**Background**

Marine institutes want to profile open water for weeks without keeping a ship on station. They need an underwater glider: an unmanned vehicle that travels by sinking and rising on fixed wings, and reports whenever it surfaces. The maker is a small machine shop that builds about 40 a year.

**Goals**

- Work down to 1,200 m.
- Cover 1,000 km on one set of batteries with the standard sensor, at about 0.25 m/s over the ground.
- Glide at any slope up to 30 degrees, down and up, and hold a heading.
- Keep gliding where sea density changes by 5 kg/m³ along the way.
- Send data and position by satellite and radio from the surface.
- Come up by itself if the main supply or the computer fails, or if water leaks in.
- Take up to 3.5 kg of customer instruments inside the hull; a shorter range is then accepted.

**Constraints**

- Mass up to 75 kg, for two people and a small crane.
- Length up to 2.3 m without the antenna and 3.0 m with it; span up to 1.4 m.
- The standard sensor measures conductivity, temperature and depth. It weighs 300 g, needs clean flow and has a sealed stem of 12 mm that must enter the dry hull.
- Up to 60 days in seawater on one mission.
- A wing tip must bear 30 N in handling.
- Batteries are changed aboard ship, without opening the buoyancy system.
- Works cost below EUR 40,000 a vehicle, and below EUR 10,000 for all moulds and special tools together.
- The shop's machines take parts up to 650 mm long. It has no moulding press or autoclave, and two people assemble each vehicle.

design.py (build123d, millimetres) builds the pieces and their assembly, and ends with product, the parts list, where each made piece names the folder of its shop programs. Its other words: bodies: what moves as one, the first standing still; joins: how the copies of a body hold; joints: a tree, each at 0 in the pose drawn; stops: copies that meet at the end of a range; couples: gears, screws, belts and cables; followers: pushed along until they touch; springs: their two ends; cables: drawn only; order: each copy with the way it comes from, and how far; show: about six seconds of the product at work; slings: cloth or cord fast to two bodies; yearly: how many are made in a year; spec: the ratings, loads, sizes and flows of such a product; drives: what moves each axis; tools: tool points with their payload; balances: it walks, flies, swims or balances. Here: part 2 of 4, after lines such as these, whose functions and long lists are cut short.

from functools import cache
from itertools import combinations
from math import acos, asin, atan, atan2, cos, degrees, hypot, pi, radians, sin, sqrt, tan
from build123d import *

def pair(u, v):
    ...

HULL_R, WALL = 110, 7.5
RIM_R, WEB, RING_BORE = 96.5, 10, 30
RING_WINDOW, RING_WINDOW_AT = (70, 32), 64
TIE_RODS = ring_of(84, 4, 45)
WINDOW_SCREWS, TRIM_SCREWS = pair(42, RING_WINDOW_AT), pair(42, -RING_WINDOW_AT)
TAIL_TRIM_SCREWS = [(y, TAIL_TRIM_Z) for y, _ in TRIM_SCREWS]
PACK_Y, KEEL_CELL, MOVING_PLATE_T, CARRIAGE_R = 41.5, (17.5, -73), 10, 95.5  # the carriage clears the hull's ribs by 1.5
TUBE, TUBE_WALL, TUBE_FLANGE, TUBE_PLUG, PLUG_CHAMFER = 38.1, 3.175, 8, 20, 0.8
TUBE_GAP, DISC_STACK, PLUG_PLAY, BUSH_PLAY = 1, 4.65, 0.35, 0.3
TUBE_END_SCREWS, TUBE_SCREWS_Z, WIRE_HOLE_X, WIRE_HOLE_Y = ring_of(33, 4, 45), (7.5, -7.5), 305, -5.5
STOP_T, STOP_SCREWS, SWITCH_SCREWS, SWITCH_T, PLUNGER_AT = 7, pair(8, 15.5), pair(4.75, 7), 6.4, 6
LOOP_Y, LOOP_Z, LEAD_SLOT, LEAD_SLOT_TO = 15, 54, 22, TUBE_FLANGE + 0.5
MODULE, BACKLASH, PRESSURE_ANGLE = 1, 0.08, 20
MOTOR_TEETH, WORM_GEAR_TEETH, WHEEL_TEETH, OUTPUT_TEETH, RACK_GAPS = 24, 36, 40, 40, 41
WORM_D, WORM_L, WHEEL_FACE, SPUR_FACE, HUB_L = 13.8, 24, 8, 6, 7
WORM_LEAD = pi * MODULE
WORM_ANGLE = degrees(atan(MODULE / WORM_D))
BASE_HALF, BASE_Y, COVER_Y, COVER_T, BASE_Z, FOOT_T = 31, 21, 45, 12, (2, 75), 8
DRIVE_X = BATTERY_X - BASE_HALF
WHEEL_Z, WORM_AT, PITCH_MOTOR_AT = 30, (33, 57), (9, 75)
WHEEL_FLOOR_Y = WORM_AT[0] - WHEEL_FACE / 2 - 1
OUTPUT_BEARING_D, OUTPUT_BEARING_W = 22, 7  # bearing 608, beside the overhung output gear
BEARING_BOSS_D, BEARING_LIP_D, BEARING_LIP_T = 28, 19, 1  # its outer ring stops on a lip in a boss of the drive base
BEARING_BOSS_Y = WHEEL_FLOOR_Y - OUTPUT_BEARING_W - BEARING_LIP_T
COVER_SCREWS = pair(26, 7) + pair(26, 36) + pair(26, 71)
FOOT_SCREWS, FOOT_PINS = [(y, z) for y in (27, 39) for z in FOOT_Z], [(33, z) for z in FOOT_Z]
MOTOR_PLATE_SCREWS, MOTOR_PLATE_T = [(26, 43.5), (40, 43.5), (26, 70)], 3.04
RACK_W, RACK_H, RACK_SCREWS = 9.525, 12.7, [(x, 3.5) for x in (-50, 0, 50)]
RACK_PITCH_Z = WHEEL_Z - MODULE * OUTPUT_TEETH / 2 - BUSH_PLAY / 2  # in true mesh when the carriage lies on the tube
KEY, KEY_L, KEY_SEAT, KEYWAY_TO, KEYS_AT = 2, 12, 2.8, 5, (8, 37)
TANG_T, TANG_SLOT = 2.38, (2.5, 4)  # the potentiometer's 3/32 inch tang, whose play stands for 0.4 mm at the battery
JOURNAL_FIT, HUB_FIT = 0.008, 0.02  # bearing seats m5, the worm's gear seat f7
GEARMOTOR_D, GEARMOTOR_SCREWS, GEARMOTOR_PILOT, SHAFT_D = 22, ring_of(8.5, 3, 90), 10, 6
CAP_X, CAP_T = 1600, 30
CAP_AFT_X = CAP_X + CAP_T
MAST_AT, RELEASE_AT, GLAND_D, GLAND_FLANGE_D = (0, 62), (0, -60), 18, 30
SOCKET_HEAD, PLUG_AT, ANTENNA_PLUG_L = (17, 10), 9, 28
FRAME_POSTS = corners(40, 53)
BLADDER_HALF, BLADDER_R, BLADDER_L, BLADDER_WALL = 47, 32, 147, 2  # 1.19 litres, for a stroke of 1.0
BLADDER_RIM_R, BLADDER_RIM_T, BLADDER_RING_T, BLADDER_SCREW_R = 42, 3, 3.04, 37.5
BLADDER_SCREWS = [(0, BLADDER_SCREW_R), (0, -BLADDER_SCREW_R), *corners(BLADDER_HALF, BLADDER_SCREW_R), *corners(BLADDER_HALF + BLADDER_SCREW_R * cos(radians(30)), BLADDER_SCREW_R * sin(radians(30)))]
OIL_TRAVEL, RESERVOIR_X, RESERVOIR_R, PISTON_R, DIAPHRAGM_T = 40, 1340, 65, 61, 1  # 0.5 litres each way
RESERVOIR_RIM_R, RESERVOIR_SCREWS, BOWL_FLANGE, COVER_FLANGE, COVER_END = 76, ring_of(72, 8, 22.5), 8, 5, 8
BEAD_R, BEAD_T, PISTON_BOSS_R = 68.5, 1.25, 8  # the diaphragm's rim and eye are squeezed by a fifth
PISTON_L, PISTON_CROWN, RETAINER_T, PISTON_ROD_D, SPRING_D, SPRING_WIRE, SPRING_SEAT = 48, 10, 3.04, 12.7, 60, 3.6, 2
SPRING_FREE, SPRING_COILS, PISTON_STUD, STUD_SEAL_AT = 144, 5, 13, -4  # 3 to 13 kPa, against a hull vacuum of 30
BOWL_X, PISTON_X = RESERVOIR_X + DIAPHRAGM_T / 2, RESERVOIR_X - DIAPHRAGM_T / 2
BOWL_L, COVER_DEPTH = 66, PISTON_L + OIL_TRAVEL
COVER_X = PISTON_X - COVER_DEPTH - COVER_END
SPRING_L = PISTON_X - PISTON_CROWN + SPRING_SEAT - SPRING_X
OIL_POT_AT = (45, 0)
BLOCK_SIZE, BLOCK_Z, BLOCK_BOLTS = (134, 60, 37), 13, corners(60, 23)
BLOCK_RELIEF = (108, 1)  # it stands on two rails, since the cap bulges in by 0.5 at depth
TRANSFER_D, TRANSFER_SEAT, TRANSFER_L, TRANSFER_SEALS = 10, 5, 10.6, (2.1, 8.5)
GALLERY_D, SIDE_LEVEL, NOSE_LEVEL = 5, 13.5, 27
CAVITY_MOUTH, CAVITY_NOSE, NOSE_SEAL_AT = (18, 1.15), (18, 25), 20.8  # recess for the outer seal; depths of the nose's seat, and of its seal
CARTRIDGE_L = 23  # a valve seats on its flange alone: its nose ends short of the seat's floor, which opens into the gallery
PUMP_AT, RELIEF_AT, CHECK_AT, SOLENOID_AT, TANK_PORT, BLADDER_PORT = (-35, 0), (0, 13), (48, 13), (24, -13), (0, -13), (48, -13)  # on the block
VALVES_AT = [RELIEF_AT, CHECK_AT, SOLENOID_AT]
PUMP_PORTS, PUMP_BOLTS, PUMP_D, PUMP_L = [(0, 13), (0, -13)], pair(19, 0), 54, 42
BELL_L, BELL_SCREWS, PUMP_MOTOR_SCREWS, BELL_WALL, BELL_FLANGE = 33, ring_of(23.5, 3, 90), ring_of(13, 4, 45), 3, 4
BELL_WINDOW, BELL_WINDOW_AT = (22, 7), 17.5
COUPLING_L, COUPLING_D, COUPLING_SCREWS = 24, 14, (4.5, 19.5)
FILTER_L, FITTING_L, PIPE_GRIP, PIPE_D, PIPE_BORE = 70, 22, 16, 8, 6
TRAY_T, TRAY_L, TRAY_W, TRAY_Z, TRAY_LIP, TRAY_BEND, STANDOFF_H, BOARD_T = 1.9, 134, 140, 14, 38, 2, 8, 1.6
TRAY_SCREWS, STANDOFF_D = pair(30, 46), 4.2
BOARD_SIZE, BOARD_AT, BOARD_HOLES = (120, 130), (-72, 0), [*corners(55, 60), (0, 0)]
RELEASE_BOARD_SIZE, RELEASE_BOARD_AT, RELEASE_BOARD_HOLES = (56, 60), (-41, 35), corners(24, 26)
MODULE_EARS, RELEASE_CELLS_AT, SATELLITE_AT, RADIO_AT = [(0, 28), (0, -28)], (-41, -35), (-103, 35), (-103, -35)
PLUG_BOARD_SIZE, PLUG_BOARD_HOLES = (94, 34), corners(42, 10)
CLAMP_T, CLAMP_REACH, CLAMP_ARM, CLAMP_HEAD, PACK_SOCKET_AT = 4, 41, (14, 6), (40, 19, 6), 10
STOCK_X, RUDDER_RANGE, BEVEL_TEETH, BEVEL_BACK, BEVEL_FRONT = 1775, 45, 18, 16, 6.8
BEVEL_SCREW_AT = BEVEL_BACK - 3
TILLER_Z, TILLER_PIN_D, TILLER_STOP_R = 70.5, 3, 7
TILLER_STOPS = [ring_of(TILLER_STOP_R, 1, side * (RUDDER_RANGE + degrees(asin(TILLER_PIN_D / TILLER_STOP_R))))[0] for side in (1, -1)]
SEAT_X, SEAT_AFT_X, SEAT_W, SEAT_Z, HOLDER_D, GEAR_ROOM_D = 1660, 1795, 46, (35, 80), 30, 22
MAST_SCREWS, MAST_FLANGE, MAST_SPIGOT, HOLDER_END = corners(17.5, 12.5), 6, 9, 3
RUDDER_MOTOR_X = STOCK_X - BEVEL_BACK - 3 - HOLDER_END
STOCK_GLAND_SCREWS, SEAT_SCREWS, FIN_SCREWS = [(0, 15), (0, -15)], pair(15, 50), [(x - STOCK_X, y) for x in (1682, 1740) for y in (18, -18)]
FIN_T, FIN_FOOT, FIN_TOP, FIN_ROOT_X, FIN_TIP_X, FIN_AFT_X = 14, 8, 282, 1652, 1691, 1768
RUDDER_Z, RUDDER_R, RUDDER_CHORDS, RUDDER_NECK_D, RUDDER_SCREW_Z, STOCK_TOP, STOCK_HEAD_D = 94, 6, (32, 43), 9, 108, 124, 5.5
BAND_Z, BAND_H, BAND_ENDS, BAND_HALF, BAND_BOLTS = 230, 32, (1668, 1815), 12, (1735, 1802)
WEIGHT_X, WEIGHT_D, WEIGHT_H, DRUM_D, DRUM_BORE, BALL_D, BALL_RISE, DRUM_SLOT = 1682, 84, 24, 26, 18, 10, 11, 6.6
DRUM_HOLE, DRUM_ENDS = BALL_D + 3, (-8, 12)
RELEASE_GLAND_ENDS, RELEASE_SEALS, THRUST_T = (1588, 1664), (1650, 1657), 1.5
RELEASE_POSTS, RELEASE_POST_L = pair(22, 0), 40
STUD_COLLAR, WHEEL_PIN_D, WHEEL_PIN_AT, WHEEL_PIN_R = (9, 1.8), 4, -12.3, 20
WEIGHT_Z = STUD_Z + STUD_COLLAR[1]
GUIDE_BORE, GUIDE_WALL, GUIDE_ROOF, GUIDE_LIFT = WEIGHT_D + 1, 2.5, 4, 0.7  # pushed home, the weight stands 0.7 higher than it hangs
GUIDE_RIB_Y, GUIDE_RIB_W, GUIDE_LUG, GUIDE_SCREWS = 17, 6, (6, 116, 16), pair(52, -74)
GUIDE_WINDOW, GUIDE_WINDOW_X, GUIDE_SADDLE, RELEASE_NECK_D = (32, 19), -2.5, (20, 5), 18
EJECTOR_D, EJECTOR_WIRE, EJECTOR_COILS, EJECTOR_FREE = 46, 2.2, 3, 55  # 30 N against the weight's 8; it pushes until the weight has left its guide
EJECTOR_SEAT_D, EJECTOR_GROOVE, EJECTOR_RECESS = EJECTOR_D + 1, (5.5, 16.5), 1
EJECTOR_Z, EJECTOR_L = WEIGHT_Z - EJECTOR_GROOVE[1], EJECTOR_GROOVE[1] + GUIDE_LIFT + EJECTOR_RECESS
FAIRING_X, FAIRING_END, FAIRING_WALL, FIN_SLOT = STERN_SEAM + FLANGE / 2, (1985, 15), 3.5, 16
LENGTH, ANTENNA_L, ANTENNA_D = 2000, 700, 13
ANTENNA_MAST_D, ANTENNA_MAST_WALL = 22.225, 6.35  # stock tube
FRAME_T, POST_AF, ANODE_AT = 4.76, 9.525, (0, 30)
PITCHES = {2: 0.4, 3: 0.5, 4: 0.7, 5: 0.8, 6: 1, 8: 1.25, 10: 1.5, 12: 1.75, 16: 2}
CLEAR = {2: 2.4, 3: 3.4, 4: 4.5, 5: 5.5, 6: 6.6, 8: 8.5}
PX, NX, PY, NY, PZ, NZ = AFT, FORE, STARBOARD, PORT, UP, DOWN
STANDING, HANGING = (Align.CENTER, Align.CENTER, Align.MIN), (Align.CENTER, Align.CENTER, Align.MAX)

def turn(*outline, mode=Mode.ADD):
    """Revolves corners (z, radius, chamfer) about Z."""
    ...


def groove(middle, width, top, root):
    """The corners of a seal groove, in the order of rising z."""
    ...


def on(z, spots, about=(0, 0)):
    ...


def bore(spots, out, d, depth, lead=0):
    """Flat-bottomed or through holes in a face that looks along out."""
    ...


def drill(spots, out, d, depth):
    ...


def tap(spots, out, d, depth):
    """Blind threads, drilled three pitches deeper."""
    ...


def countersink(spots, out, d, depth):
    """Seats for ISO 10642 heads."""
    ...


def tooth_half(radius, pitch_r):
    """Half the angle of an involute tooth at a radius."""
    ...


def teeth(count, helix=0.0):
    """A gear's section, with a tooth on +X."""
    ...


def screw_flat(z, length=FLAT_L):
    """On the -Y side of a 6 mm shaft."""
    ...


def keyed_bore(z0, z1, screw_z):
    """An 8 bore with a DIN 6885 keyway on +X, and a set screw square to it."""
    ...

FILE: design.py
def tube_end(screw_hole, slot=0):
    plug = TUBE - 2 * TUBE_WALL - PLUG_PLAY
    with BuildPart() as end:
        turn((-5, 10, 1), (-5, RING_BORE / 2 - 0.06, 0.5), (0, RING_BORE / 2 - 0.06), (0, 40, 0.5), (TUBE_FLANGE, 40, 0.5), (TUBE_FLANGE, 10))
        with BuildSketch(Plane.XY.offset(TUBE_FLANGE)):
            RectangleRounded(plug, plug, 2)
            Circle(10, mode=Mode.SUBTRACT)
        extrude(amount=TUBE_PLUG)
        chamfer(end.faces().sort_by(Axis.Z)[-1].outer_wire().edges(), PLUG_CHAMFER)
        bore(on(TUBE_FLANGE, TUBE_END_SCREWS), PZ, screw_hole, TUBE_FLANGE)
        bore([(plug / 2, y, TUBE_FLANGE + TUBE_PLUG / 2) for y in TUBE_SCREWS_Z], PX, 4, plug)
        if slot:  # lets the leads out of the tube, forward of the ring
            with BuildSketch(Plane.XY.offset(LEAD_SLOT_TO)):
                Circle(slot / 2)
                Rectangle(slot, TUBE + 4, align=(Align.CENTER, Align.MIN))
            extrude(amount=-TUBE_PLUG, mode=Mode.SUBTRACT)
    return end.part


def make_front_tube_end():
    return tube_end(6)


def make_aft_tube_end():
    return tube_end(CLEAR[6], LEAD_SLOT)


def make_stop_block():
    with BuildPart() as block:
        Box(26, 20.5, STOP_T, align=(Align.CENTER, Align.MIN, Align.MIN))
        bore(on(STOP_T, STOP_SCREWS), PZ, CLEAR[3], STOP_T)
        bore(on(STOP_T, SWITCH_SCREWS), PZ, 2, STOP_T)
    return block.part


def make_cable_clamp():
    """A frame under the junction board, with an arm that grips the leads of the moving packs before their plugs; the aft plate's window passes over it."""
    width, height = PLUG_BOARD_SIZE
    top = height / 2 + 1 + CLAMP_ARM[1]
    with BuildPart() as clamp:
        with BuildSketch():
            RectangleRounded(width, height, 3)
            with Locations((0, top)):
                RectangleRounded(CLAMP_HEAD[0], 2 * CLAMP_ARM[1], 3, align=(Align.CENTER, Align.MAX))
            RectangleRounded(RING_WINDOW[0] + 4, height - 6, 3, mode=Mode.SUBTRACT)
        extrude(amount=CLAMP_T)
        with Locations((0, top, 0)):
            Box(*CLAMP_ARM, CLAMP_REACH, align=(Align.CENTER, Align.MAX, Align.MIN))
        with BuildSketch(Plane.XY.offset(CLAMP_REACH)):
            with Locations((0, top)):
                RectangleRounded(*CLAMP_HEAD[:2], 3, align=(Align.CENTER, Align.MAX))
            with Locations(*pair(LOOP_Y, PACK_SOCKET_AT)):
                Circle(2.2, mode=Mode.SUBTRACT)
                Rectangle(3.5, 6, align=(Align.CENTER, Align.MAX), mode=Mode.SUBTRACT)
        extrude(amount=-CLAMP_HEAD[2])
        bore(on(CLAMP_T, PLUG_BOARD_HOLES), PZ, CLEAR[3], CLAMP_T)
    return clamp.part


def make_limit_switch():
    with BuildPart() as switch:
        with Locations((0, 0.8, 0)):
            Box(19.8, 9.6, SWITCH_T, align=(Align.CENTER, Align.MIN, Align.MIN))
        bore(on(SWITCH_T, SWITCH_SCREWS), PZ, CLEAR[2], SWITCH_T)
        bore([(PLUNGER_AT, 0.8, SWITCH_T / 2)], NY, 2.5, 4)
    return switch.part


def make_rack():
    flank = tan(radians(PRESSURE_ANGLE))
    half = lambda z: (WORM_LEAD / 2 + BACKLASH) / 2 + z * flank
    with BuildPart() as rack:
        with BuildSketch(Plane.XZ):
            with Locations((0, MODULE)):
                Rectangle(RACK_GAPS * pi * MODULE, RACK_H, align=(Align.CENTER, Align.MAX))
            with GridLocations(pi * MODULE, 0, RACK_GAPS, 1):
                Polygon(*[(side * half(z), z) for side, z in ((-1, -1.25 * MODULE), (1, -1.25 * MODULE), (1, MODULE), (-1, MODULE))], align=None, mode=Mode.SUBTRACT)
        extrude(amount=RACK_W)
        bore([(x, 0, z - RACK_PITCH_Z) for x, z in RACK_SCREWS], PY, 3, RACK_W)
    return rack.part


def make_drive_base():
    low, high = BASE_Z
    with BuildPart() as base:
        with BuildSketch(Plane.XZ.offset(-COVER_Y)) as side:
            Polygon((-BASE_HALF, low), (BASE_HALF - FOOT_T, low), (BASE_HALF - FOOT_T, low - 12), (BASE_HALF, low - 12), (BASE_HALF, high + 12), (BASE_HALF - FOOT_T, high + 12), (BASE_HALF - FOOT_T, high), (-BASE_HALF, high), align=None)
            fillet([v for v in side.vertices() if abs(v.X - BASE_HALF + FOOT_T) < 0.1 and low - 1 < v.Y < high + 1], 3.3)
        extrude(amount=COVER_Y - BASE_Y)
        with BuildSketch(Plane.XZ.offset(-BASE_Y)):
            with Locations((0, WHEEL_Z)):
                Circle(BEARING_BOSS_D / 2)
        extrude(amount=BASE_Y - BEARING_BOSS_Y)
        Cylinder(CARRIAGE_R, 4 * BASE_HALF, rotation=(0, 90, 0), mode=Mode.INTERSECT)
        bore([(0, COVER_Y, WHEEL_Z)], PY, 46, COVER_Y - WHEEL_FLOOR_Y)
        bore([(0, WHEEL_FLOOR_Y, WHEEL_Z)], PY, OUTPUT_BEARING_D, OUTPUT_BEARING_W, lead=0.3)  # bearing 608
        bore([(0, WHEEL_FLOOR_Y, WHEEL_Z)], PY, BEARING_LIP_D, WHEEL_FLOOR_Y - BEARING_BOSS_Y)
        for way in (1, -1):
            bore([(way * BASE_HALF, *WORM_AT)], (way, 0, 0), 19, BASE_HALF, lead=0.3)  # bearings 626
        tap([(x, COVER_Y, z) for x, z in COVER_SCREWS], PY, 3, 9)
        bore([(BASE_HALF, y, z) for y, z in FOOT_SCREWS], PX, CLEAR[4], FOOT_T)
        bore([(BASE_HALF, y, z) for y, z in FOOT_PINS], PX, 3, FOOT_T)
        tap([(-BASE_HALF, y, z) for y, z in MOTOR_PLATE_SCREWS], NX, 3, 6)
    return base.part


def make_drive_cover():
    with BuildPart() as cover:
        with Locations((0, COVER_Y, BASE_Z[0])):
            Box(2 * BASE_HALF - 0.4, COVER_T, BASE_Z[1] - BASE_Z[0] + 1, align=(Align.CENTER, Align.MIN, Align.MIN))
        bore([(0, COVER_Y, WHEEL_Z)], NY, 16, 5, lead=0.3)  # bearing 688
        bore([(0, COVER_Y, WHEEL_Z)], NY, 13, 6)
        bore([(0, COVER_Y, WHEEL_Z)], NY, 10, COVER_T)  # M10 x 0.75, the potentiometer's bush
        countersink([(x, COVER_Y + COVER_T, z) for x, z in COVER_SCREWS], PY, 3, COVER_T)
    return cover.part


def motor_seat(z, about=(0, 0)):
    """Pilot and screw holes for the face of a 22 mm gearmotor."""
    bore(on(z, [about]), PZ, GEARMOTOR_PILOT, MOTOR_PLATE_T)
    bore(on(z, GEARMOTOR_SCREWS, about), PZ, CLEAR[2], MOTOR_PLATE_T)


def make_motor_plate():
    with BuildPart() as plate:
        with BuildSketch() as plan:
            Polygon((20, 38), (46, 38), (46, 76), (22.5, 76), (22.5, 89), (-5, 89), (-5, 62), align=None)
            fillet(plan.vertices(), 3)
        extrude(amount=MOTOR_PLATE_T)
        motor_seat(MOTOR_PLATE_T, PITCH_MOTOR_AT)
        bore(on(MOTOR_PLATE_T, [WORM_AT]), PZ, 14, MOTOR_PLATE_T)
        countersink(on(0, MOTOR_PLATE_SCREWS), NZ, 3, MOTOR_PLATE_T)
    return plate.part


SPUR_X = DRIVE_X - BASE_HALF - MOTOR_PLATE_T - 0.5
WORM_FLAT_AT = SPUR_X - HUB_L / 2 - DRIVE_X
WORM_TIP, WORM_ROOT = WORM_D / 2 + MODULE, WORM_D / 2 - 1.25 * MODULE


def worm_gap(r):
    return WORM_LEAD / 2 + BACKLASH + 2 * (r - WORM_D / 2) * tan(radians(PRESSURE_ANGLE))


def make_worm():
    """One right-hand start, packed with worm-gear grease; its lead angle of 4 degrees holds the battery without power."""
    front, shoulder, r = SPUR_X - HUB_L - SPUR_FACE - 0.5 - DRIVE_X, BASE_HALF - 6, (SHAFT_D + JOURNAL_FIT) / 2
    start, seat = -5 * WORM_LEAD, (SHAFT_D - HUB_FIT) / 2
    with BuildPart() as worm:
        turn((front, 0), (front, seat, 0.4), (-BASE_HALF - 2, seat), (-BASE_HALF - 1, r), (-shoulder, r), (-shoulder, 4.5), (-WORM_L / 2, 4.5), (-WORM_L / 2, WORM_TIP, 1.5), (WORM_L / 2, WORM_TIP, 1.5), (WORM_L / 2, 4.5), (shoulder, 4.5), (shoulder, r), (BASE_HALF, r, 0.4), (BASE_HALF, 0))
        screw_flat(WORM_FLAT_AT)
        section = Face(Wire.make_polygon([(at_r, 0, start + side * worm_gap(at_r) / 2) for at_r, side in ((WORM_ROOT, -1), (WORM_TIP + 0.3, -1), (WORM_TIP + 0.3, 1), (WORM_ROOT, 1))]))
        one_turn = Solid.sweep(section, Wire([Edge.make_helix(WORM_LEAD, WORM_LEAD, WORM_D / 2, (0, 0, start))]), is_frenet=True)
        for k in range(10):
            add(one_turn.moved(Pos(0, 0, k * WORM_LEAD)), mode=Mode.SUBTRACT, clean=False)
    return worm.part


def make_worm_wheel():
    """Helical teeth without a throat."""
    pitch_r = MODULE * WHEEL_TEETH / 2
    twist = degrees(WHEEL_FACE / 2 * tan(radians(WORM_ANGLE)) / pitch_r)
    top = COVER_Y - WORM_AT[0]
    with BuildPart() as wheel:
        loft([teeth(WHEEL_TEETH, WORM_ANGLE).moved(Pos(0, 0, way * WHEEL_FACE / 2) * Rot(0, 0, way * twist)) for way in (-1, 1)], ruled=True)
        turn((0, 0), (0, 8), (top - 1, 8, 0.3), (top - 1, 5.2), (top, 5.2), (top, 0))
        keyed_bore(-WHEEL_FACE / 2, top, WHEEL_FACE / 2 + HUB_L / 2)
    return wheel.part


def make_output_gear():
    with BuildPart() as gear:
        extrude(teeth(OUTPUT_TEETH).moved(Pos(0, 0, HUB_L)), amount=WHEEL_FACE, dir=PZ)
        turn((0, 0), (0, 8, 0.3), (HUB_L, 8), (HUB_L, 0))
        fillet(gear.edges().sort_by_distance((0, 8, HUB_L))[0], 0.8)
        keyed_bore(0, HUB_L + WHEEL_FACE, HUB_L / 2)
    return gear.part


def spur_gear(count):
    with BuildPart() as gear:
        extrude(teeth(count).moved(Pos(0, 0, HUB_L)), amount=SPUR_FACE, dir=PZ)
        turn((0, 0), (0, 6, 0.3), (HUB_L, 6), (HUB_L, 0))
        bore([(0, 0, 0)], NZ, SHAFT_D, HUB_L + SPUR_FACE, lead=0.3)
        bore([(0, 6, HUB_L / 2)], PY, 3, 4)
    return gear.part


def make_motor_gear():
    return spur_gear(MOTOR_TEETH)


def make_worm_gear():
    return spur_gear(WORM_GEAR_TEETH)


def make_wheel_shaft():
    end, r = COVER_Y + 5, (8 + JOURNAL_FIT) / 2
    with BuildPart() as shaft:
        turn((0, 0), (0, r, 0.4), (WHEEL_FLOOR_Y, r), (WHEEL_FLOOR_Y, 5.2), (WHEEL_FLOOR_Y + 1, 5.2), (WHEEL_FLOOR_Y + 1, r), (end, r, 0.4), (end, 0))
        with BuildSketch(Plane.YZ.offset(KEY_SEAT)):  # DIN 6885 keyways
            with Locations(*[(0, z) for z in KEYS_AT]):
                SlotOverall(KEY_L, KEY, rotation=90)
        extrude(amount=KEY, mode=Mode.SUBTRACT)
        with Locations((0, 0, end)):  # slot for the potentiometer's tang
            Box(10, *TANG_SLOT, align=HANGING, mode=Mode.SUBTRACT)
    return shaft.part


def make_key():
    with BuildPart() as key:
        with BuildSketch(Plane.YZ):
            SlotOverall(KEY_L, KEY, rotation=90)
        extrude(amount=KEY)
    return key.part


def make_pitch_pot_shaft():
    with BuildPart() as shaft:
        turn((-6.5, 0), (-6.5, 3), (6, 3), (6, 0))
        with Locations((0, 0, -6.5)):
            Box(6, TANG_T, TANG_SLOT[1] + 0.2, align=HANGING)
        Cylinder(3, 30, mode=Mode.INTERSECT)
    return shaft.part


def gearmotor(length, d=GEARMOTOR_D, screws=GEARMOTOR_SCREWS, size=2, pilot=GEARMOTOR_PILOT):
    """Gearhead, motor and end cap behind the face at z = 0."""
    with BuildPart() as case:
        turn((-length, 0), (-length, d / 2, 1), *groove(-0.4 * length, 1, d / 2, d / 2 - 0.5), (0, d / 2, 0.3), (0, pilot / 2 - 0.02), (2, pilot / 2 - 0.02, 0.3), (2, 0))
        bore([(0, 0, 2)], PZ, SHAFT_D + 0.06, 12)
        bore(on(0, screws), PZ, size, 3 * size)
    return case.part


def flatted_shaft(front, back, flat_at):
    with BuildPart() as shaft:
        turn((front, 0), (front, SHAFT_D / 2, 0.5), (back, SHAFT_D / 2, 0.5), (back, 0))
        screw_flat(flat_at, 14)
    return shaft.part


# ======================================================================== buoyancy unit


def make_reservoir_bowl():
    floor, r = RETAINER_T + OIL_TRAVEL, RESERVOIR_R
    with BuildPart() as bowl:
        turn((0, r, 0.5), (0, RESERVOIR_RIM_R), (BOWL_FLANGE, RESERVOIR_RIM_R), (BOWL_FLANGE, r + 2.5), (floor + 4, r + 2.5, 1), (floor + 4, 14), (BOWL_L, 14, 1), (BOWL_L, 4), (floor + 12, 4), (floor + 12, 10), (floor, 10), (floor, r))
        with BuildSketch() as ears:
            Circle(RESERVOIR_RIM_R)
            with PolarLocations(hypot(*TIE_RODS[0]) - 10, 4, 45):
                SlotCenterToCenter(20, 20)
            fillet([v for v in ears.vertices() if abs(hypot(v.X, v.Y) - RESERVOIR_RIM_R) < 0.01 and min(abs(v.X), abs(v.Y)) > 1], 7)
            Circle(r + 2, mode=Mode.SUBTRACT)
        extrude(amount=BOWL_FLANGE)
        bore(on(0, TIE_RODS), NZ, CLEAR[8], BOWL_FLANGE)
        bore(on(0, RESERVOIR_SCREWS), NZ, 4, BOWL_FLANGE)
    return bowl.part


def make_reservoir_cover():
    end, r = COVER_END + COVER_DEPTH, RESERVOIR_R
    face, seat, spring_r = end + DIAPHRAGM_T, COVER_END - SPRING_SEAT, SPRING_D / 2 + 0.5
    with BuildPart() as cover:
        turn((0, 10, 0.5), (0, r + 2.2, 1), (end - COVER_FLANGE, r + 2.2), (end - COVER_FLANGE, RESERVOIR_RIM_R, 0.5), (face, RESERVOIR_RIM_R, 0.5), (face, BEAD_R), (end, BEAD_R), (end, r, 0.3), (COVER_END, r), (COVER_END, spring_r), (seat, spring_r), (seat, 10, 0.5))
        bore(on(face, RESERVOIR_SCREWS), PZ, CLEAR[4], COVER_FLANGE + DIAPHRAGM_T)
        bore(on(0, TRAY_SCREWS + [(y, -z) for y, z in TRAY_SCREWS]), NZ, 4, COVER_END)
        bore(on(0, [OIL_POT_AT]), NZ, 10, COVER_END)
        bore(on(0, [(-OIL_POT_AT[0], 0)]), NZ, 12.5, COVER_END)  # vent to the hull's vacuum
    return cover.part


def make_diaphragm():
    """Rolling diaphragm, 130 bore on a 122 piston: the inner bladder."""
    t, fold, rim, eye = DIAPHRAGM_T / 2, -22, BEAD_R - 0.6, PISTON_BOSS_R + 0.6
    middle, half = (RESERVOIR_R + PISTON_R) / 2, (RESERVOIR_R - PISTON_R) / 2
    with BuildPart() as skin:
        with BuildSketch(Plane.XZ):
            with BuildLine():
                Polyline((RESERVOIR_R, fold), (RESERVOIR_R, -t), (rim, -t), (rim, t), (RESERVOIR_R - 2 * t, t), (RESERVOIR_R - 2 * t, fold))
                ThreePointArc((RESERVOIR_R - 2 * t, fold), (middle, fold - half + 2 * t), (PISTON_R + 2 * t, fold))
                Polyline((PISTON_R + 2 * t, fold), (PISTON_R + 2 * t, t), (eye, t), (eye, -t), (PISTON_R, -t), (PISTON_R, fold))
                ThreePointArc((PISTON_R, fold), (middle, fold - half), (RESERVOIR_R, fold))
            make_face()
        revolve(axis=Axis.Z)
        for inner in (rim - 2, eye):
            turn(*groove(0, BEAD_T, inner + 2, inner))
    return skin.part


def make_piston():
    seat, spring_r = SPRING_SEAT - PISTON_CROWN, SPRING_D / 2 + 0.5
    with BuildPart() as piston:
        turn((DIAPHRAGM_T, CLEAR[8] / 2), (DIAPHRAGM_T, PISTON_BOSS_R), (0, PISTON_BOSS_R), (0, PISTON_R, 1.5), (-PISTON_L, PISTON_R, 1), (-PISTON_L, PISTON_R - 4), (-PISTON_CROWN, PISTON_R - 4), (-PISTON_CROWN, spring_r), (seat, spring_r), (seat, CLEAR[8] / 2, 0.4))
    return piston.part


def make_retainer():
    with BuildPart() as disc:
        Cylinder(PISTON_R, RETAINER_T, align=STANDING)
        bore([(0, 0, RETAINER_T)], PZ, CLEAR[8], RETAINER_T)
    return disc.part


def make_piston_rod():
    """An O-ring shuts the way along its stud."""
    shoulder, front = SPRING_SEAT - PISTON_CROWN, COVER_X - OIL_TRAVEL - PISTON_X
    with BuildPart() as rod:
        turn((front, 0), (front, PISTON_ROD_D / 2, 0.8), (shoulder, PISTON_ROD_D / 2), (shoulder, 4), *groove(STUD_SEAL_AT, 2, 4, 3.05), (PISTON_STUD, 4, 0.8), (PISTON_STUD, 0))
    return rod.part


def make_rod_bush():
    seat, r = COVER_END - SPRING_SEAT, PISTON_ROD_D / 2 + 0.1
    with BuildPart() as bush:
        turn((-4.5, r, 0.5), (-4.5, 9.96, 0.5), *groove(-0.7, 1.3, 9.96, 9.5), (seat, 9.96), (seat, 12), (40, 12, 0.5), (40, r, 0.5))  # groove for DIN 471
    return bush.part


def circlip(root, thick):
    """DIN 471, by the radius of its groove."""
    with BuildPart() as clip:
        with BuildSketch():
            with Locations((-0.5, 0)):
                Circle(root + 2.1)
            with Locations((root + 1.5, 0)):
                RectangleRounded(5, 10, 2)
            Circle(root, mode=Mode.SUBTRACT)
            Rectangle(15, 2, align=(Align.MIN, Align.CENTER), mode=Mode.SUBTRACT)
            with Locations((root + 1.8, 3), (root + 1.8, -3)):
                Circle(1, mode=Mode.SUBTRACT)
        extrude(amount=thick)
    return clip.part


def make_piston_spring():
    with BuildPart() as spring:
        turn(*groove(SPRING_L / 2, SPRING_L, SPRING_D / 2, SPRING_D / 2 - SPRING_WIRE))
    return spring.part


BLOCK_PLUGS = [  # mouth, the way it looks, depth of the gallery behind it, thread of its plug
    ((-BLOCK_SIZE[0] / 2, CHECK_AT[1], NOSE_LEVEL), NX, BLOCK_SIZE[0] / 2, 8),  # pressure: pump to relief valve
    ((BLOCK_SIZE[0] / 2, CHECK_AT[1], NOSE_LEVEL), PX, BLOCK_SIZE[0] / 2, 8),  # pressure: on to the check valve
    ((CHECK_AT[0], -BLOCK_SIZE[1] / 2, SIDE_LEVEL), NY, BLOCK_SIZE[1] / 2 + CHECK_AT[1], 8),  # check valve to bladder
    ((BLOCK_SIZE[0] / 2, SOLENOID_AT[1], NOSE_LEVEL), PX, BLOCK_SIZE[0] / 2 - SOLENOID_AT[0] + 4, 8),  # bladder to solenoid valve
    ((RELIEF_AT[0], -BLOCK_SIZE[1] / 2, SIDE_LEVEL), NY, BLOCK_SIZE[1] / 2 + RELIEF_AT[1], 8),  # relief valve to tank, shut by the tank's own relief valve
    ((-BLOCK_SIZE[0] / 2, TANK_PORT[1], SIDE_LEVEL), NX, BLOCK_SIZE[0] / 2 + SOLENOID_AT[0], 10),  # tank: pump inlet, reservoir, solenoid valve
]


def make_valve_block():
    thick = BLOCK_SIZE[2]
    with BuildPart() as block:
        Box(*BLOCK_SIZE, align=STANDING)
        cavities = on(0, VALVES_AT)  # M14 x 1.5 cartridges
        for d, depth in (CAVITY_MOUTH, (14, 9), (12.5, CAVITY_NOSE[0])):
            bore(cavities, NZ, d, depth)
        bore(on(CAVITY_NOSE[0], VALVES_AT), NZ, 9, CAVITY_NOSE[1] - CAVITY_NOSE[0], lead=0.8)
        for port, level in zip(on(0, PUMP_PORTS, PUMP_AT), (NOSE_LEVEL, SIDE_LEVEL)):
            drill([port], NZ, GALLERY_D - 0.5, level)
            bore([port], NZ, 9.2, 1.1)
        drill(on(thick, [BLADDER_PORT]), PZ, GALLERY_D - 0.5, thick - SIDE_LEVEL)
        with Locations((0, 0, thick)):
            Box(BLOCK_RELIEF[0], BLOCK_SIZE[1], BLOCK_RELIEF[1], align=HANGING, mode=Mode.SUBTRACT)
        bore(on(thick - BLOCK_RELIEF[1], [BLADDER_PORT]), PZ, TRANSFER_D, TRANSFER_SEAT, lead=0.5)
        bore(on(0, [TANK_PORT]), NZ, 8, SIDE_LEVEL)  # M8, through into the tank's gallery
        for mouth, out, depth, size in BLOCK_PLUGS:
            drill([mouth], out, round(size - PITCHES[size] + 0.01, 1), depth)
            bore([mouth], out, size, 1.25 * size)
        tap(on(0, PUMP_BOLTS, PUMP_AT), NZ, 6, 12)
        bore(on(0, BLOCK_BOLTS), NZ, CLEAR[6], thick)
    return block.part


def make_transfer_tube():
    """Floats between the valve block and the stern cap."""
    r = TRANSFER_D / 2 - 0.05
    with BuildPart() as tube:
        turn((0, 2.25), (0, r, 0.3), *[corner for z in TRANSFER_SEALS for corner in groove(z, 2, r, 3.8)], (TRANSFER_L, r, 0.3), (TRANSFER_L, 2.25))
    return tube.part


def cartridge(head, coil=0):
    """One O-ring on its nose parts the two ports; another lies under its flange."""
    with BuildPart() as valve:
        turn((-CARTRIDGE_L, 2), (-CARTRIDGE_L, 4.48, 0.5), *groove(-NOSE_SEAL_AT, 2, 4.48, 3.3), (-8, 4.48), (-8, 7), (0, 7), (0, 10), (2, 10), (2, 0), (-12, 0), (-12, 2))
        with BuildSketch():
            RegularPolygon(8.5, 6, major_radius=False)
        extrude(amount=8)
        turn((8, 0), (8, 6), (head, 6, 1), (head, 0))
        if coil:
            turn((10, 0), (10, coil / 2, 1), (head - 6, coil / 2, 1), (head - 6, 0))
    return valve.part


def make_pump():
    with BuildPart() as pump:
        turn((0, 0), (0, 15.98, 0.5), (2, 15.98), (2, PUMP_D / 2, 0.5), (2 + PUMP_L, PUMP_D / 2, 0.5), (2 + PUMP_L, 0))
        bore([(0, 0, 0)], NZ, SHAFT_D + 0.06, 22)
        bore(on(0, PUMP_BOLTS), NZ, 11, 14)
        bore(on(0, PUMP_BOLTS), NZ, CLEAR[6], PUMP_L + 2)
        bore(on(2, BELL_SCREWS), NZ, 3, 8)
        bore(on(2 + PUMP_L, PUMP_PORTS), PZ, 4, 10)
    return pump.part

def make_pump_bell():
    with BuildPart() as bell:
        turn((0, 8, 0.3), (0, 20, 0.5), (BELL_L - BELL_FLANGE, 20), (BELL_L - BELL_FLANGE, PUMP_D / 2 + 0.5, 0.5), (BELL_L, PUMP_D / 2 + 0.5, 0.5), (BELL_L, 16, 0.5), (BELL_WALL, 16), (BELL_WALL, 8))
        bore(on(0, PUMP_MOTOR_SCREWS), NZ, CLEAR[3], BELL_WALL)
        bore(on(BELL_L, BELL_SCREWS), PZ, CLEAR[3], BELL_FLANGE)
        with BuildSketch(Plane.XZ):  # window for the coupling's set screws
            with Locations((0, BELL_WINDOW_AT)):
                SlotOverall(*BELL_WINDOW, rotation=90)
        extrude(amount=21, mode=Mode.SUBTRACT)
    return bell.part


def make_coupling():
    with BuildPart() as sleeve:
        turn((0, SHAFT_D / 2, 0.3), (0, COUPLING_D / 2, 0.5), (COUPLING_L, COUPLING_D / 2, 0.5), (COUPLING_L, SHAFT_D / 2, 0.3))
        bore([(0, -COUPLING_D / 2, z) for z in COUPLING_SCREWS], NY, 3, 5)
    return sleeve.part


def push_fitting(length, d):
    """M8 stud on one end, a push-in socket on the other."""
    with BuildPart() as fitting:
        waist = [(8, 7), (8, d / 2, 1), (length - 18, d / 2, 1), (length - 18, 7)] if d > 14 else []
        turn((-7, 2.75), (-7, 4, 0.5), (0, 4), (0, 7), *waist, (length, 7, 0.5), (length, PIPE_D / 2, 0.5), (length - PIPE_GRIP, PIPE_D / 2), (length - PIPE_GRIP, 2.75))
    return fitting.part


def make_flow_regulator():
    """Holds the oil that returns to 17 mL/s at any depth; its screen keeps the empty bladder out of the port."""
    with BuildPart() as regulator:
        turn((-12, 2), (-12, 5, 0.8), (0, 5), (0, 8), (3, 8, 1.5), (3, 2))
        socket(5, 3, 4)
    return regulator.part


def make_tank_relief_valve():
    """Should a valve seep with the piston on its stop, it spills into the hull before the reservoir is strained."""
    with BuildPart() as valve:
        turn((-8, 2), (-8, 4, 0.8), (0, 4), (0, 6), (22, 6, 1), (22, 0), (2, 0), (2, 2))
        with BuildSketch(Plane.XY.offset(2)):
            RegularPolygon(6.5, 6, major_radius=False)
        extrude(amount=14)
    return valve.part


def bladder_section(r, z):
    with BuildSketch(Plane.XY.offset(z)) as oval:
        SlotCenterToCenter(2 * BLADDER_HALF, 2 * r)
    return oval.sketch


def bladder_body(inset):
    with BuildPart() as bag:
        extrude(bladder_section(BLADDER_R - inset, 0), amount=BLADDER_L - inset)
        fillet(bag.edges().group_by(Axis.Z)[-1], 24 - inset)
    return bag.part


def make_outer_bladder():
    """Drawn as moulded; 0.15 litres stay in it in a dive, and with the piston at mid stroke it lies half collapsed."""
    skin, room = bladder_body(0), bladder_body(BLADDER_WALL)
    with BuildPart() as bladder:
        add(skin)
        extrude(bladder_section(BLADDER_RIM_R, 0), amount=BLADDER_RIM_T)
        add(room, mode=Mode.SUBTRACT)
        bore(on(BLADDER_RIM_T, BLADDER_SCREWS), PZ, CLEAR[4], BLADDER_RIM_T)
    return bladder.part


def make_bladder_ring():
    with BuildPart() as ring:
        extrude(bladder_section(BLADDER_RIM_R, 0), amount=BLADDER_RING_T)
        extrude(bladder_section(BLADDER_R + 0.7, 0), amount=BLADDER_RING_T, mode=Mode.SUBTRACT)
        bore(on(BLADDER_RING_T, BLADDER_SCREWS), PZ, CLEAR[4], BLADDER_RING_T)
    return ring.part


# ======================================================================== control unit

UPPER_POSTS = on(0, BOARD_HOLES, BOARD_AT)
LOWER_POSTS = on(0, RELEASE_BOARD_HOLES, RELEASE_BOARD_AT) + [post for spot in (RELEASE_CELLS_AT, SATELLITE_AT, RADIO_AT) for post in on(0, MODULE_EARS, spot)]


def tray(posts):
    with BuildPart() as sheet:
        with BuildSketch(Plane.XZ) as side:
            Polygon((-TRAY_L, 0), (0, 0), (0, TRAY_LIP), (-TRAY_T, TRAY_LIP), (-TRAY_T, TRAY_T), (-TRAY_L, TRAY_T), align=None)
            fillet(side.vertices().sort_by_distance((0, 0))[0], TRAY_BEND + TRAY_T)
            fillet(side.vertices().sort_by_distance((-TRAY_T, TRAY_T))[0], TRAY_BEND)
        extrude(amount=TRAY_W / 2, both=True)
        bore(posts, NZ, STANDOFF_D, TRAY_T)
        bore([(0, y, z - TRAY_Z) for y, z in TRAY_SCREWS], PX, CLEAR[4], TRAY_T)
    return sheet.part


def make_upper_tray():
    return tray(UPPER_POSTS)


def make_lower_tray():
    return tray(LOWER_POSTS)


def board(size, holes):
    with BuildPart() as card:
        Box(*size, BOARD_T, align=STANDING)
        bore(on(BOARD_T, holes), PZ, 3.2, BOARD_T)
    return card.part


def make_control_board():
    return board(BOARD_SIZE, BOARD_HOLES)


def make_release_board():
    return board(RELEASE_BOARD_SIZE, RELEASE_BOARD_HOLES)


def make_junction_board():
    return board(PLUG_BOARD_SIZE, PLUG_BOARD_HOLES)


def make_bow_board():
    return board(PLUG_BOARD_SIZE, PLUG_BOARD_HOLES)


def boxed_module(length, height):
    with BuildPart() as unit:
        Box(length, 64, BOARD_T, align=STANDING)
        with BuildSketch():
            RectangleRounded(length, 47, 3)
        extrude(amount=height)
        bore(on(BOARD_T, MODULE_EARS), PZ, 3.2, BOARD_T)
    return unit.part


def make_compass():
    with BuildPart() as compass:
        Box(94, 22, 3, align=STANDING)
        Box(64, 22, 14, align=STANDING)
        bore(on(3, [(y, 0) for y, _ in WINDOW_SCREWS]), PZ, CLEAR[4], 3)
    return compass.part


def penetrator(*head, tail=CAP_T + 4):
    """An M12 bulkhead fitting; head is (height, diameter) of each step above its hexagon."""
    with BuildPart() as fitting:
        turn((-tail, 0), (-tail, 4.5), (-20, 4.5), (-20, 6, 1), (0, 6), (0, 11), (3, 11), (3, 0))
        with BuildSketch(Plane.XY.offset(3)):
            RegularPolygon(8, 6, major_radius=False)
        extrude(amount=5)
        for height, d in head:
            turn((8, 0), (8, d / 2), (height, d / 2, 0.8), (height, 0))
    return fitting.part


def socket_plug(length):
    """Its sleeve screws onto the head of a bulkhead connector."""
    depth = SOCKET_HEAD[0] - PLUG_AT
    return plain((0, SOCKET_HEAD[1] / 2), (0, 7.5, 0.5), (depth + 3, 7.5, 0.5), (depth + 3, 6), (length, 4), (length, 0), (depth, 0), (depth, SOCKET_HEAD[1] / 2))


# ======================================================================== rudder unit


def cap_shank(end):
    """A gland's corners from its M16 thread to the flange on the stern cap, from the cap's inner face."""
    return [(end, 8, 1.2), (4, 8), (4, GLAND_D / 2 - 0.07, 0.5), (CAP_T, GLAND_D / 2 - 0.07), (CAP_T, GLAND_FLANGE_D / 2, 0.3), (CAP_T + 5, GLAND_FLANGE_D / 2)]


def make_mast():
    """Hollow, for the motor's leads; its aft flange closes the seat."""
    face, r = SEAT_X - CAP_X, HOLDER_D / 2 - 0.07
    with BuildPart() as mast:
        turn((-12, 4.5), *cap_shank(-12), (CAP_T + 5, 12), (face - MAST_FLANGE, 12), (face - MAST_FLANGE, 26, 0.5), (face, 26, 0.5), (face, r), *groove(face + 4.5, 2.6, r, 13.4), (face + MAST_SPIGOT, r, 0.5), (face + MAST_SPIGOT, 11.47), (face + MAST_SPIGOT + 7, 11.47, 0.5), (face + MAST_SPIGOT + 7, 4.5))
        bore(on(face, MAST_SCREWS), PZ, CLEAR[4], MAST_FLANGE)
    return mast.part


def make_rudder_seat():
    low, high = SEAT_Z
    front, aft, axis = SEAT_X - STOCK_X, SEAT_AFT_X - STOCK_X, MAST_AT[1]
    shelf = axis - BEVEL_BACK
    with BuildPart() as seat:
        with Locations((front, 0, low)):
            Box(aft - front, SEAT_W, high - low, align=(Align.MIN, Align.CENTER, Align.MIN))
        bore([(front, 0, axis)], NX, HOLDER_D, RUDDER_MOTOR_X + HOLDER_END + 0.5 - SEAT_X, lead=0.8)
        bore([(front, 0, axis)], NX, GEAR_ROOM_D - 0.5, -front - 1)
        bore([(0, 0, high)], PZ, GEAR_ROOM_D, high - shelf, lead=0.8)
        bore([(0, 0, shelf)], PZ, 19, 6, lead=0.3)  # bearing 626
        bore([(0, 0, shelf)], PZ, 13, 7)
        tap([(front, y, axis + z) for y, z in MAST_SCREWS], NX, 4, 7.5)
        tap([(aft, y, z) for y, z in SEAT_SCREWS], PX, 4, 8.5)
        tap(on(high, FIN_SCREWS), PZ, 4, 9.2)
        tap(on(high, STOCK_GLAND_SCREWS), PZ, 3, 6)
    return seat.part


HOLDER_L, HOLDER_SCREW_AT = RUDDER_MOTOR_X - SEAT_X - MAST_SPIGOT, 3.5


def make_motor_holder():
    r = HOLDER_D / 2 - 0.05
    with BuildPart() as holder:
        turn((-HOLDER_L, 11.5, 0.5), (-HOLDER_L, r, 0.5), (HOLDER_END, r, 0.8), (HOLDER_END, 0), (0, 0), (0, 11.5))
        motor_seat(HOLDER_END)
        bore([(r, 0, HOLDER_SCREW_AT - HOLDER_L)], PX, 3, 2 * r)
    return holder.part


def make_bevel_gear():
    """Mitre gear, module 1, with its apex at the origin."""
    pitch_r = MODULE * BEVEL_TEETH / 2
    cone = pitch_r * sqrt(2)
    ray = lambda rise: tan(pi / 4 + atan(rise / cone))
    flank = [(ray(rise), (tooth_half(cone + rise, cone) - 0.002) * sqrt(2)) for rise in (-1.25, -0.5, 0, 0.5, 1)]
    star = [Vector(r, 0, 1).rotate(Axis.Z, degrees(2 * pi * k / BEVEL_TEETH + side * half)) for k in range(BEVEL_TEETH) for side in (-1, 1) for r, half in flank[::-side]]
    with BuildPart() as gear:
        loft([Face(Wire.make_polygon([p * z for p in star])) for z in (5, 11)], ruled=True)
        turn((BEVEL_FRONT, 0), (BEVEL_FRONT, 5.4), (4.8, 7.4), (7.5, 10.5), (10.5, 7.5), (10.5, 0), mode=Mode.INTERSECT)
        turn((10, 0), (10, 6), (BEVEL_BACK - 0.5, 6), (BEVEL_BACK - 0.5, 4.8), (BEVEL_BACK, 4.8), (BEVEL_BACK, 0))
        bore([(0, 0, BEVEL_BACK)], PZ, SHAFT_D, BEVEL_BACK)
        bore([(0, 6, BEVEL_SCREW_AT)], PY, 3, 4)
    return gear.part


STOCK_GLAND_Z, STOCK_GLAND_TOP, STOCK_GLAND_BORE, STOCK_SEALS_Z = -6.5, 10, 6.1, (2, 6.5)


def make_stock():
    """Its head is thinner than its seals' seat, so that they pass the cross hole unhurt."""
    foot, collar, r = -BEVEL_BACK - 6, SEAT_Z[1] + STOCK_GLAND_Z - 0.2 - MAST_AT[1], SHAFT_D / 2
    neck, top = SEAT_Z[1] + STOCK_GLAND_TOP + 1 - MAST_AT[1], STOCK_TOP - MAST_AT[1]
    with BuildPart() as stock:
        turn((foot, 0), (foot, r + JOURNAL_FIT / 2, 0.4), (-BEVEL_FRONT, r + JOURNAL_FIT / 2), (-BEVEL_FRONT, 3.9), (collar, 3.9), (collar, r - 0.01), (neck, r - 0.01), (neck + 2, STOCK_HEAD_D / 2), (top, STOCK_HEAD_D / 2, 0.6), (top, 0))
        screw_flat(-BEVEL_SCREW_AT)
        bore([(0, r, RUDDER_SCREW_Z - MAST_AT[1])], PY, 3, SHAFT_D)
        bore([(4, 0, TILLER_Z - MAST_AT[1])], PX, TILLER_PIN_D, 8)
    return stock.part


def make_stock_gland():
    """Two seals on the stock; two pins under it stop the stock's tiller pin."""
    r, inner = GEAR_ROOM_D / 2 - 0.07, STOCK_GLAND_BORE / 2
    seals = [corner for z in STOCK_SEALS_Z for corner in groove(z, 2, inner, 4.25)]
    with BuildPart() as gland:
        turn((STOCK_GLAND_Z, inner, 0.3), (STOCK_GLAND_Z, r, 0.5), *groove(-3, 2, r, 9.8), (0, r), (0, 19.5), (3, 19.5, 0.5), (3, 6), (STOCK_GLAND_TOP, 6, 0.5), (STOCK_GLAND_TOP, inner, 0.3), *seals[::-1])
        countersink(on(3, STOCK_GLAND_SCREWS), PZ, 3, 3)
        drill(on(STOCK_GLAND_Z, TILLER_STOPS), NZ, TILLER_PIN_D, 6.2)
    return gland.part


@cache
def fin_blade(play=0.0):
    """Swept blade with an elliptical nose and a square back."""
    sections = []
    for z, x in ((SEAT_Z[1] + FIN_FOOT, FIN_ROOT_X), (FIN_TOP, FIN_TIP_X)):
        with BuildSketch(Plane.XY.offset(z)) as level:
            with Locations((x - STOCK_X + 16, 0)):
                Ellipse(16 + play, FIN_T / 2 + play)
                Rectangle(FIN_AFT_X + play - x - 16, FIN_T + 2 * play, align=(Align.MIN, Align.CENTER))
        sections.append(level.sketch.face().outer_wire())
    return Solid.make_loft(sections, ruled=True)


def make_fin():
    top = SEAT_Z[1] + FIN_FOOT
    blade = fin_blade()
    with BuildPart() as fin:
        add(blade)
        chamfer(fin.edges().group_by(Axis.Z)[-1], 1)
        with BuildSketch(Plane.XY.offset(top)):
            with Locations((SEAT_X + 1 - STOCK_X, 0)):
                RectangleRounded(90, SEAT_W + 3, 6, align=(Align.MIN, Align.CENTER))
        extrude(amount=-FIN_FOOT)
        countersink(on(top, FIN_SCREWS), PZ, 4, FIN_FOOT)
        bore([(BAND_BOLTS[0] - STOCK_X, FIN_T / 2, BAND_Z)], PY, CLEAR[5], FIN_T)
    return fin.part


def rudder_section(z, chord):
    lean = degrees(acos((RUDDER_R - 1.2) / chord))
    nose, tail = [Vector(RUDDER_R, 0).rotate(Axis.Z, a) for a in (lean, 180, -lean)], [Vector(chord, 0) + Vector(1.2, 0).rotate(Axis.Z, a) for a in (-lean, 0, lean)]
    return Face(Wire([Edge.make_three_point_arc(*nose), Edge.make_line(nose[2], tail[0]), Edge.make_three_point_arc(*tail), Edge.make_line(tail[2], nose[0])])).moved(Pos(0, 0, z))


def make_rudder():
    """One blade, necked where it turns in the band."""
    with BuildPart() as rudder:
        loft([rudder_section(z, chord) for z, chord in zip((RUDDER_Z, FIN_TOP), RUDDER_CHORDS)], ruled=True)
        with Locations((0, 0, BAND_Z)):
            Box(120, 20, BAND_H + 1.6, mode=Mode.SUBTRACT)
            Cylinder(RUDDER_NECK_D / 2, BAND_H + 1.6)
        bore([(0, 0, RUDDER_Z)], NZ, STOCK_HEAD_D + 0.2, STOCK_TOP - RUDDER_Z + 0.5, lead=0.5)
        countersink([(0, RUDDER_R, RUDDER_SCREW_Z)], PY, 3, RUDDER_R)
    return rudder.part


def cheek(side):
    """Half of the band that is bolted over the fin and carries the rudder's top bearing."""
    blade = fin_blade(0.02)
    with BuildPart() as half:
        with BuildSketch(Plane.XY.offset(BAND_Z)):
            with Locations((sum(BAND_ENDS) / 2 - STOCK_X, 0)):
                RectangleRounded(BAND_ENDS[1] - BAND_ENDS[0], 2 * BAND_HALF, 7)
            split(bisect_by=Plane.XZ, keep=Keep.BOTTOM)
            Circle(RUDDER_NECK_D / 2 + 0.25, mode=Mode.SUBTRACT)
        extrude(amount=BAND_H / 2, both=True)
        add(blade, mode=Mode.SUBTRACT)
        bore([(x - STOCK_X, BAND_HALF, BAND_Z) for x in BAND_BOLTS], PY, CLEAR[5], BAND_HALF)
        if side < 0:
            mirror(about=Plane.XZ, mode=Mode.REPLACE)
    return half.part


def make_starboard_cheek():
    return cheek(1)


def make_port_cheek():
    return cheek(-1)


# ======================================================================== release and tail


def make_release_gland():
    front, aft = (x - CAP_X for x in RELEASE_GLAND_ENDS)
    with BuildPart() as gland:
        turn((front, 4.5), *cap_shank(front), (CAP_T + 5, RELEASE_NECK_D / 2), (aft, RELEASE_NECK_D / 2, 0.5), (aft, 4, 0.8), (aft - 40, 4), (aft - 40, 4.5))
    return gland.part


RELEASE_COUPLING_X = RELEASE_GLAND_ENDS[0] - COUPLING_L - 0.3
RELEASE_FLAT_AT = RELEASE_COUPLING_X + COUPLING_SCREWS[1] - WEIGHT_X


def make_release_wheel():
    """The ball head rides in the drum's slot, and falls through the hole after half a turn."""
    front, back = RELEASE_GLAND_ENDS[0] - WEIGHT_X, RELEASE_GLAND_ENDS[1] + THRUST_T - WEIGHT_X
    r, hole = 3.95, DRUM_HOLE
    seals = [corner for x in RELEASE_SEALS for corner in groove(x - WEIGHT_X, 2, r, 2.8)]
    with BuildPart() as wheel:
        turn((front - 12, 0), (front - 12, SHAFT_D / 2, 0.4), (front, SHAFT_D / 2), (front, r, 0.5), *seals, (back, r), (back, DRUM_D / 2, 0.5), (DRUM_ENDS[1], DRUM_D / 2, 0.5), (DRUM_ENDS[1], DRUM_BORE / 2), (DRUM_ENDS[0], DRUM_BORE / 2), (DRUM_ENDS[0], 0))
        with Locations((-hole / 2, 0, 0)):
            Box(DRUM_D, 2 * DRUM_D, DRUM_SLOT, align=(Align.MIN, Align.CENTER, Align.CENTER), mode=Mode.SUBTRACT)
        bore([(0, DRUM_D / 2, 0)], PY, hole, DRUM_D / 2)
        drill([(-DRUM_D / 2, 0, WHEEL_PIN_AT)], NX, WHEEL_PIN_D, 8)
        screw_flat(RELEASE_FLAT_AT)
    return wheel.part


def make_release_plate():
    with BuildPart() as plate:
        with BuildSketch():
            RectangleRounded(2 * RELEASE_POSTS[0][0] + 14, 28, 5)
        extrude(amount=MOTOR_PLATE_T)
        motor_seat(MOTOR_PLATE_T)
        bore(on(MOTOR_PLATE_T, RELEASE_POSTS), PZ, CLEAR[4], MOTOR_PLATE_T)
    return plate.part


@cache
def hex_spacer(length, d=4, flats=7, stud=7, tapped=10):
    with BuildPart() as spacer:
        with BuildSketch():
            RegularPolygon(flats / 2, 6, major_radius=False)
        extrude(amount=length)
        turn((length, 0), (length, d / 2), (length + stud, d / 2, d / 10), (length + stud, 0))
        tap([(0, 0, 0)], NZ, d, tapped)
    return spacer.part


def make_drop_weight():
    with BuildPart() as weight:
        turn((0, 0), (0, WEIGHT_D / 2, 0.5), (-WEIGHT_H, WEIGHT_D / 2, 5), (-WEIGHT_H, 0))
        bore([(0, 0, 0)], PZ, 14, STUD_COLLAR[1])
        tap([(0, 0, -STUD_COLLAR[1])], PZ, 6, 12)
        width, depth = EJECTOR_GROOVE
        turn(*groove(-depth / 2, depth, EJECTOR_SEAT_D / 2, EJECTOR_SEAT_D / 2 - width), mode=Mode.SUBTRACT)
    return weight.part


def make_ejector_spring():
    with BuildPart() as spring:
        turn(*groove(EJECTOR_L / 2, EJECTOR_L, EJECTOR_D / 2, EJECTOR_D / 2 - EJECTOR_WIRE))
    return spring.part


def make_weight_guide():
    """Its roof seats the ejector spring and bears on the gland through a saddle; its ribs stop the wheel's pin, locked and open."""
    seat, outer, cap = WEIGHT_Z + GUIDE_LIFT, GUIDE_BORE / 2 + GUIDE_WALL, CAP_AFT_X - WEIGHT_X
    roof, lug_z = seat + GUIDE_ROOF, GUIDE_SCREWS[0][1]
    room = Pos(FAIRING_X - WEIGHT_X, 0, 0) * Rot(0, 90, 0) * fairing_body(FAIRING_WALL + 0.8)
    with BuildPart() as guide:
        with BuildSketch(Plane.XY.offset(roof)):
            Circle(outer)
        extrude(amount=-HULL_R - roof)
        with Locations((cap, 0, roof)):
            Box(-cap, 2 * outer - 2, 13, align=(Align.MIN, Align.CENTER, Align.MAX))
        with Locations((cap, 0, lug_z)):
            Box(*GUIDE_LUG, align=(Align.MIN, Align.CENTER, Align.CENTER))
            Box(-cap - outer + 0.2, GLAND_FLANGE_D + 4, 40, align=(Align.MIN, Align.CENTER, Align.CENTER), mode=Mode.SUBTRACT)
        with Locations((0, GUIDE_RIB_Y, roof), (0, -GUIDE_RIB_Y, roof)):
            Box(80, GUIDE_RIB_W, RELEASE_AT[1] - WHEEL_PIN_D / 2 - roof, align=STANDING)
        with Locations((RELEASE_GLAND_ENDS[1] - WEIGHT_X - 2, 0, roof)):
            Box(GUIDE_SADDLE[0], 2 * GUIDE_RIB_Y, GUIDE_SADDLE[1], align=(Align.MAX, Align.CENTER, Align.MIN))
        bore([(0, 0, RELEASE_AT[1])], PX, RELEASE_NECK_D, -cap)
        add(room, mode=Mode.INTERSECT)
        bore([(0, 0, -HULL_R)], NZ, GUIDE_BORE, HULL_R + seat)
        bore([(0, 0, seat)], NZ, EJECTOR_SEAT_D, EJECTOR_RECESS)
        with BuildSketch(Plane.XY.offset(roof)):  # way for the drum
            with Locations((GUIDE_WINDOW_X, 0)):
                RectangleRounded(*GUIDE_WINDOW, 3)
        extrude(amount=-GUIDE_ROOF, mode=Mode.SUBTRACT)
        bore([(cap, y, z) for y, z in GUIDE_SCREWS], NX, CLEAR[4], GUIDE_LUG[0])
    return guide.part


def make_ball_stud():
    with BuildPart() as stud:
        turn((-10, 0), (-10, 3, 0.6), (0, 3), (0, STUD_COLLAR[0] / 2), (STUD_COLLAR[1], STUD_COLLAR[0] / 2), (STUD_COLLAR[1], 3), (BALL_RISE, 3), (BALL_RISE, 0))
        with Locations((0, 0, BALL_RISE)):
            Sphere(BALL_D / 2)
    return stud.part


def make_frame_post():
    length = SEAT_AFT_X - CAP_AFT_X
    with BuildPart() as post:
        with BuildSketch():
            RegularPolygon(POST_AF / 2, 6, major_radius=False)
        extrude(amount=length)
        turn((-10, 0), (-10, 3, 0.6), (-2, 3), (-2, 2.3), (0, 2.3), (0, 0))
        tap([(0, 0, length)], PZ, 5, 10)
    return post.part


def make_frame_plate():
    with BuildPart() as plate:
        with BuildSketch():
            RectangleRounded(2 * FRAME_POSTS[0][0] + 17, 2 * FRAME_POSTS[0][1] + 17, 8.5)
            with Locations(*pair(30, 12)):
                SlotOverall(54, 22, rotation=90, mode=Mode.SUBTRACT)
        extrude(amount=FRAME_T)
        bore(on(FRAME_T, FRAME_POSTS + [ANODE_AT]), PZ, CLEAR[5], FRAME_T)
        bore(on(FRAME_T, SEAT_SCREWS), PZ, 4.8, FRAME_T)
        bore(on(FRAME_T, TAIL_TRIM_SCREWS), PZ, CLEAR[6], FRAME_T)
        bore([(0, 0, FRAME_T)], PZ, 16.3, FRAME_T)
    return plate.part


ANTENNA_MAST_X = SEAT_AFT_X + FRAME_T
TAIL_NUT_L, TAIL_NUT_AF, TAIL_FLATS_AT = LENGTH - FAIRING_END[0], 24, 3


def make_antenna_mast():
    end, r, inner = LENGTH - ANTENNA_MAST_X, ANTENNA_MAST_D / 2, ANTENNA_MAST_D / 2 - ANTENNA_MAST_WALL
    with BuildPart() as mast:
        turn((-15, inner, 0.5), (-15, 8, 1.2), (0, 8), (0, r), (end - TAIL_NUT_L - 4, r, 1), (end - TAIL_NUT_L - 4, 9), (end, 9, 1), (end, inner))
        tap([(0, 0, end)], PZ, 12, 20)
    return mast.part


def make_tail_nut():
    """M18 x 1.5; it presses the fairing against the stern cap."""
    with BuildPart() as ring:
        turn((0, 9), (0, FAIRING_END[1]), (TAIL_NUT_L - 0.5, 11.5), (TAIL_NUT_L - 0.5, 9))
        with Locations(*on(TAIL_FLATS_AT, pair(TAIL_NUT_AF / 2 + 2, 0))):
            Box(4, 30, TAIL_NUT_L, align=STANDING, mode=Mode.SUBTRACT)
    return ring.part


def make_antenna():
    with BuildPart() as rod:
        turn((-16, 0), (-16, 6, 1), (0, 6), (0, 8), (24, 8), (30, ANTENNA_D / 2), (ANTENNA_L, ANTENNA_D / 2), (ANTENNA_L, 0))
        fillet(rod.edges().sort_by(Axis.Z)[-1], 5)
    return rod.part


FAIRING_L = FAIRING_END[0] - FAIRING_X
FAIRING_ARC = (FAIRING_L**2 + (HULL_R - FAIRING_END[1]) ** 2) / (2 * (HULL_R - FAIRING_END[1]))


def fairing_body(inset, start=0):
    """The tail's ogive, less a wall."""
    points = [(sqrt((FAIRING_ARC - inset) ** 2 - z**2) - FAIRING_ARC + HULL_R, z) for z in (start, FAIRING_L / 2, FAIRING_L - inset)]
    with BuildPart() as ogive:
        with BuildSketch(Plane.XZ):
            with BuildLine():
                ThreePointArc(*points)
                Polyline(points[-1], (0, FAIRING_L - inset), (0, start), points[0])
            make_face()
        revolve(axis=Axis.Z)
    return ogive.part
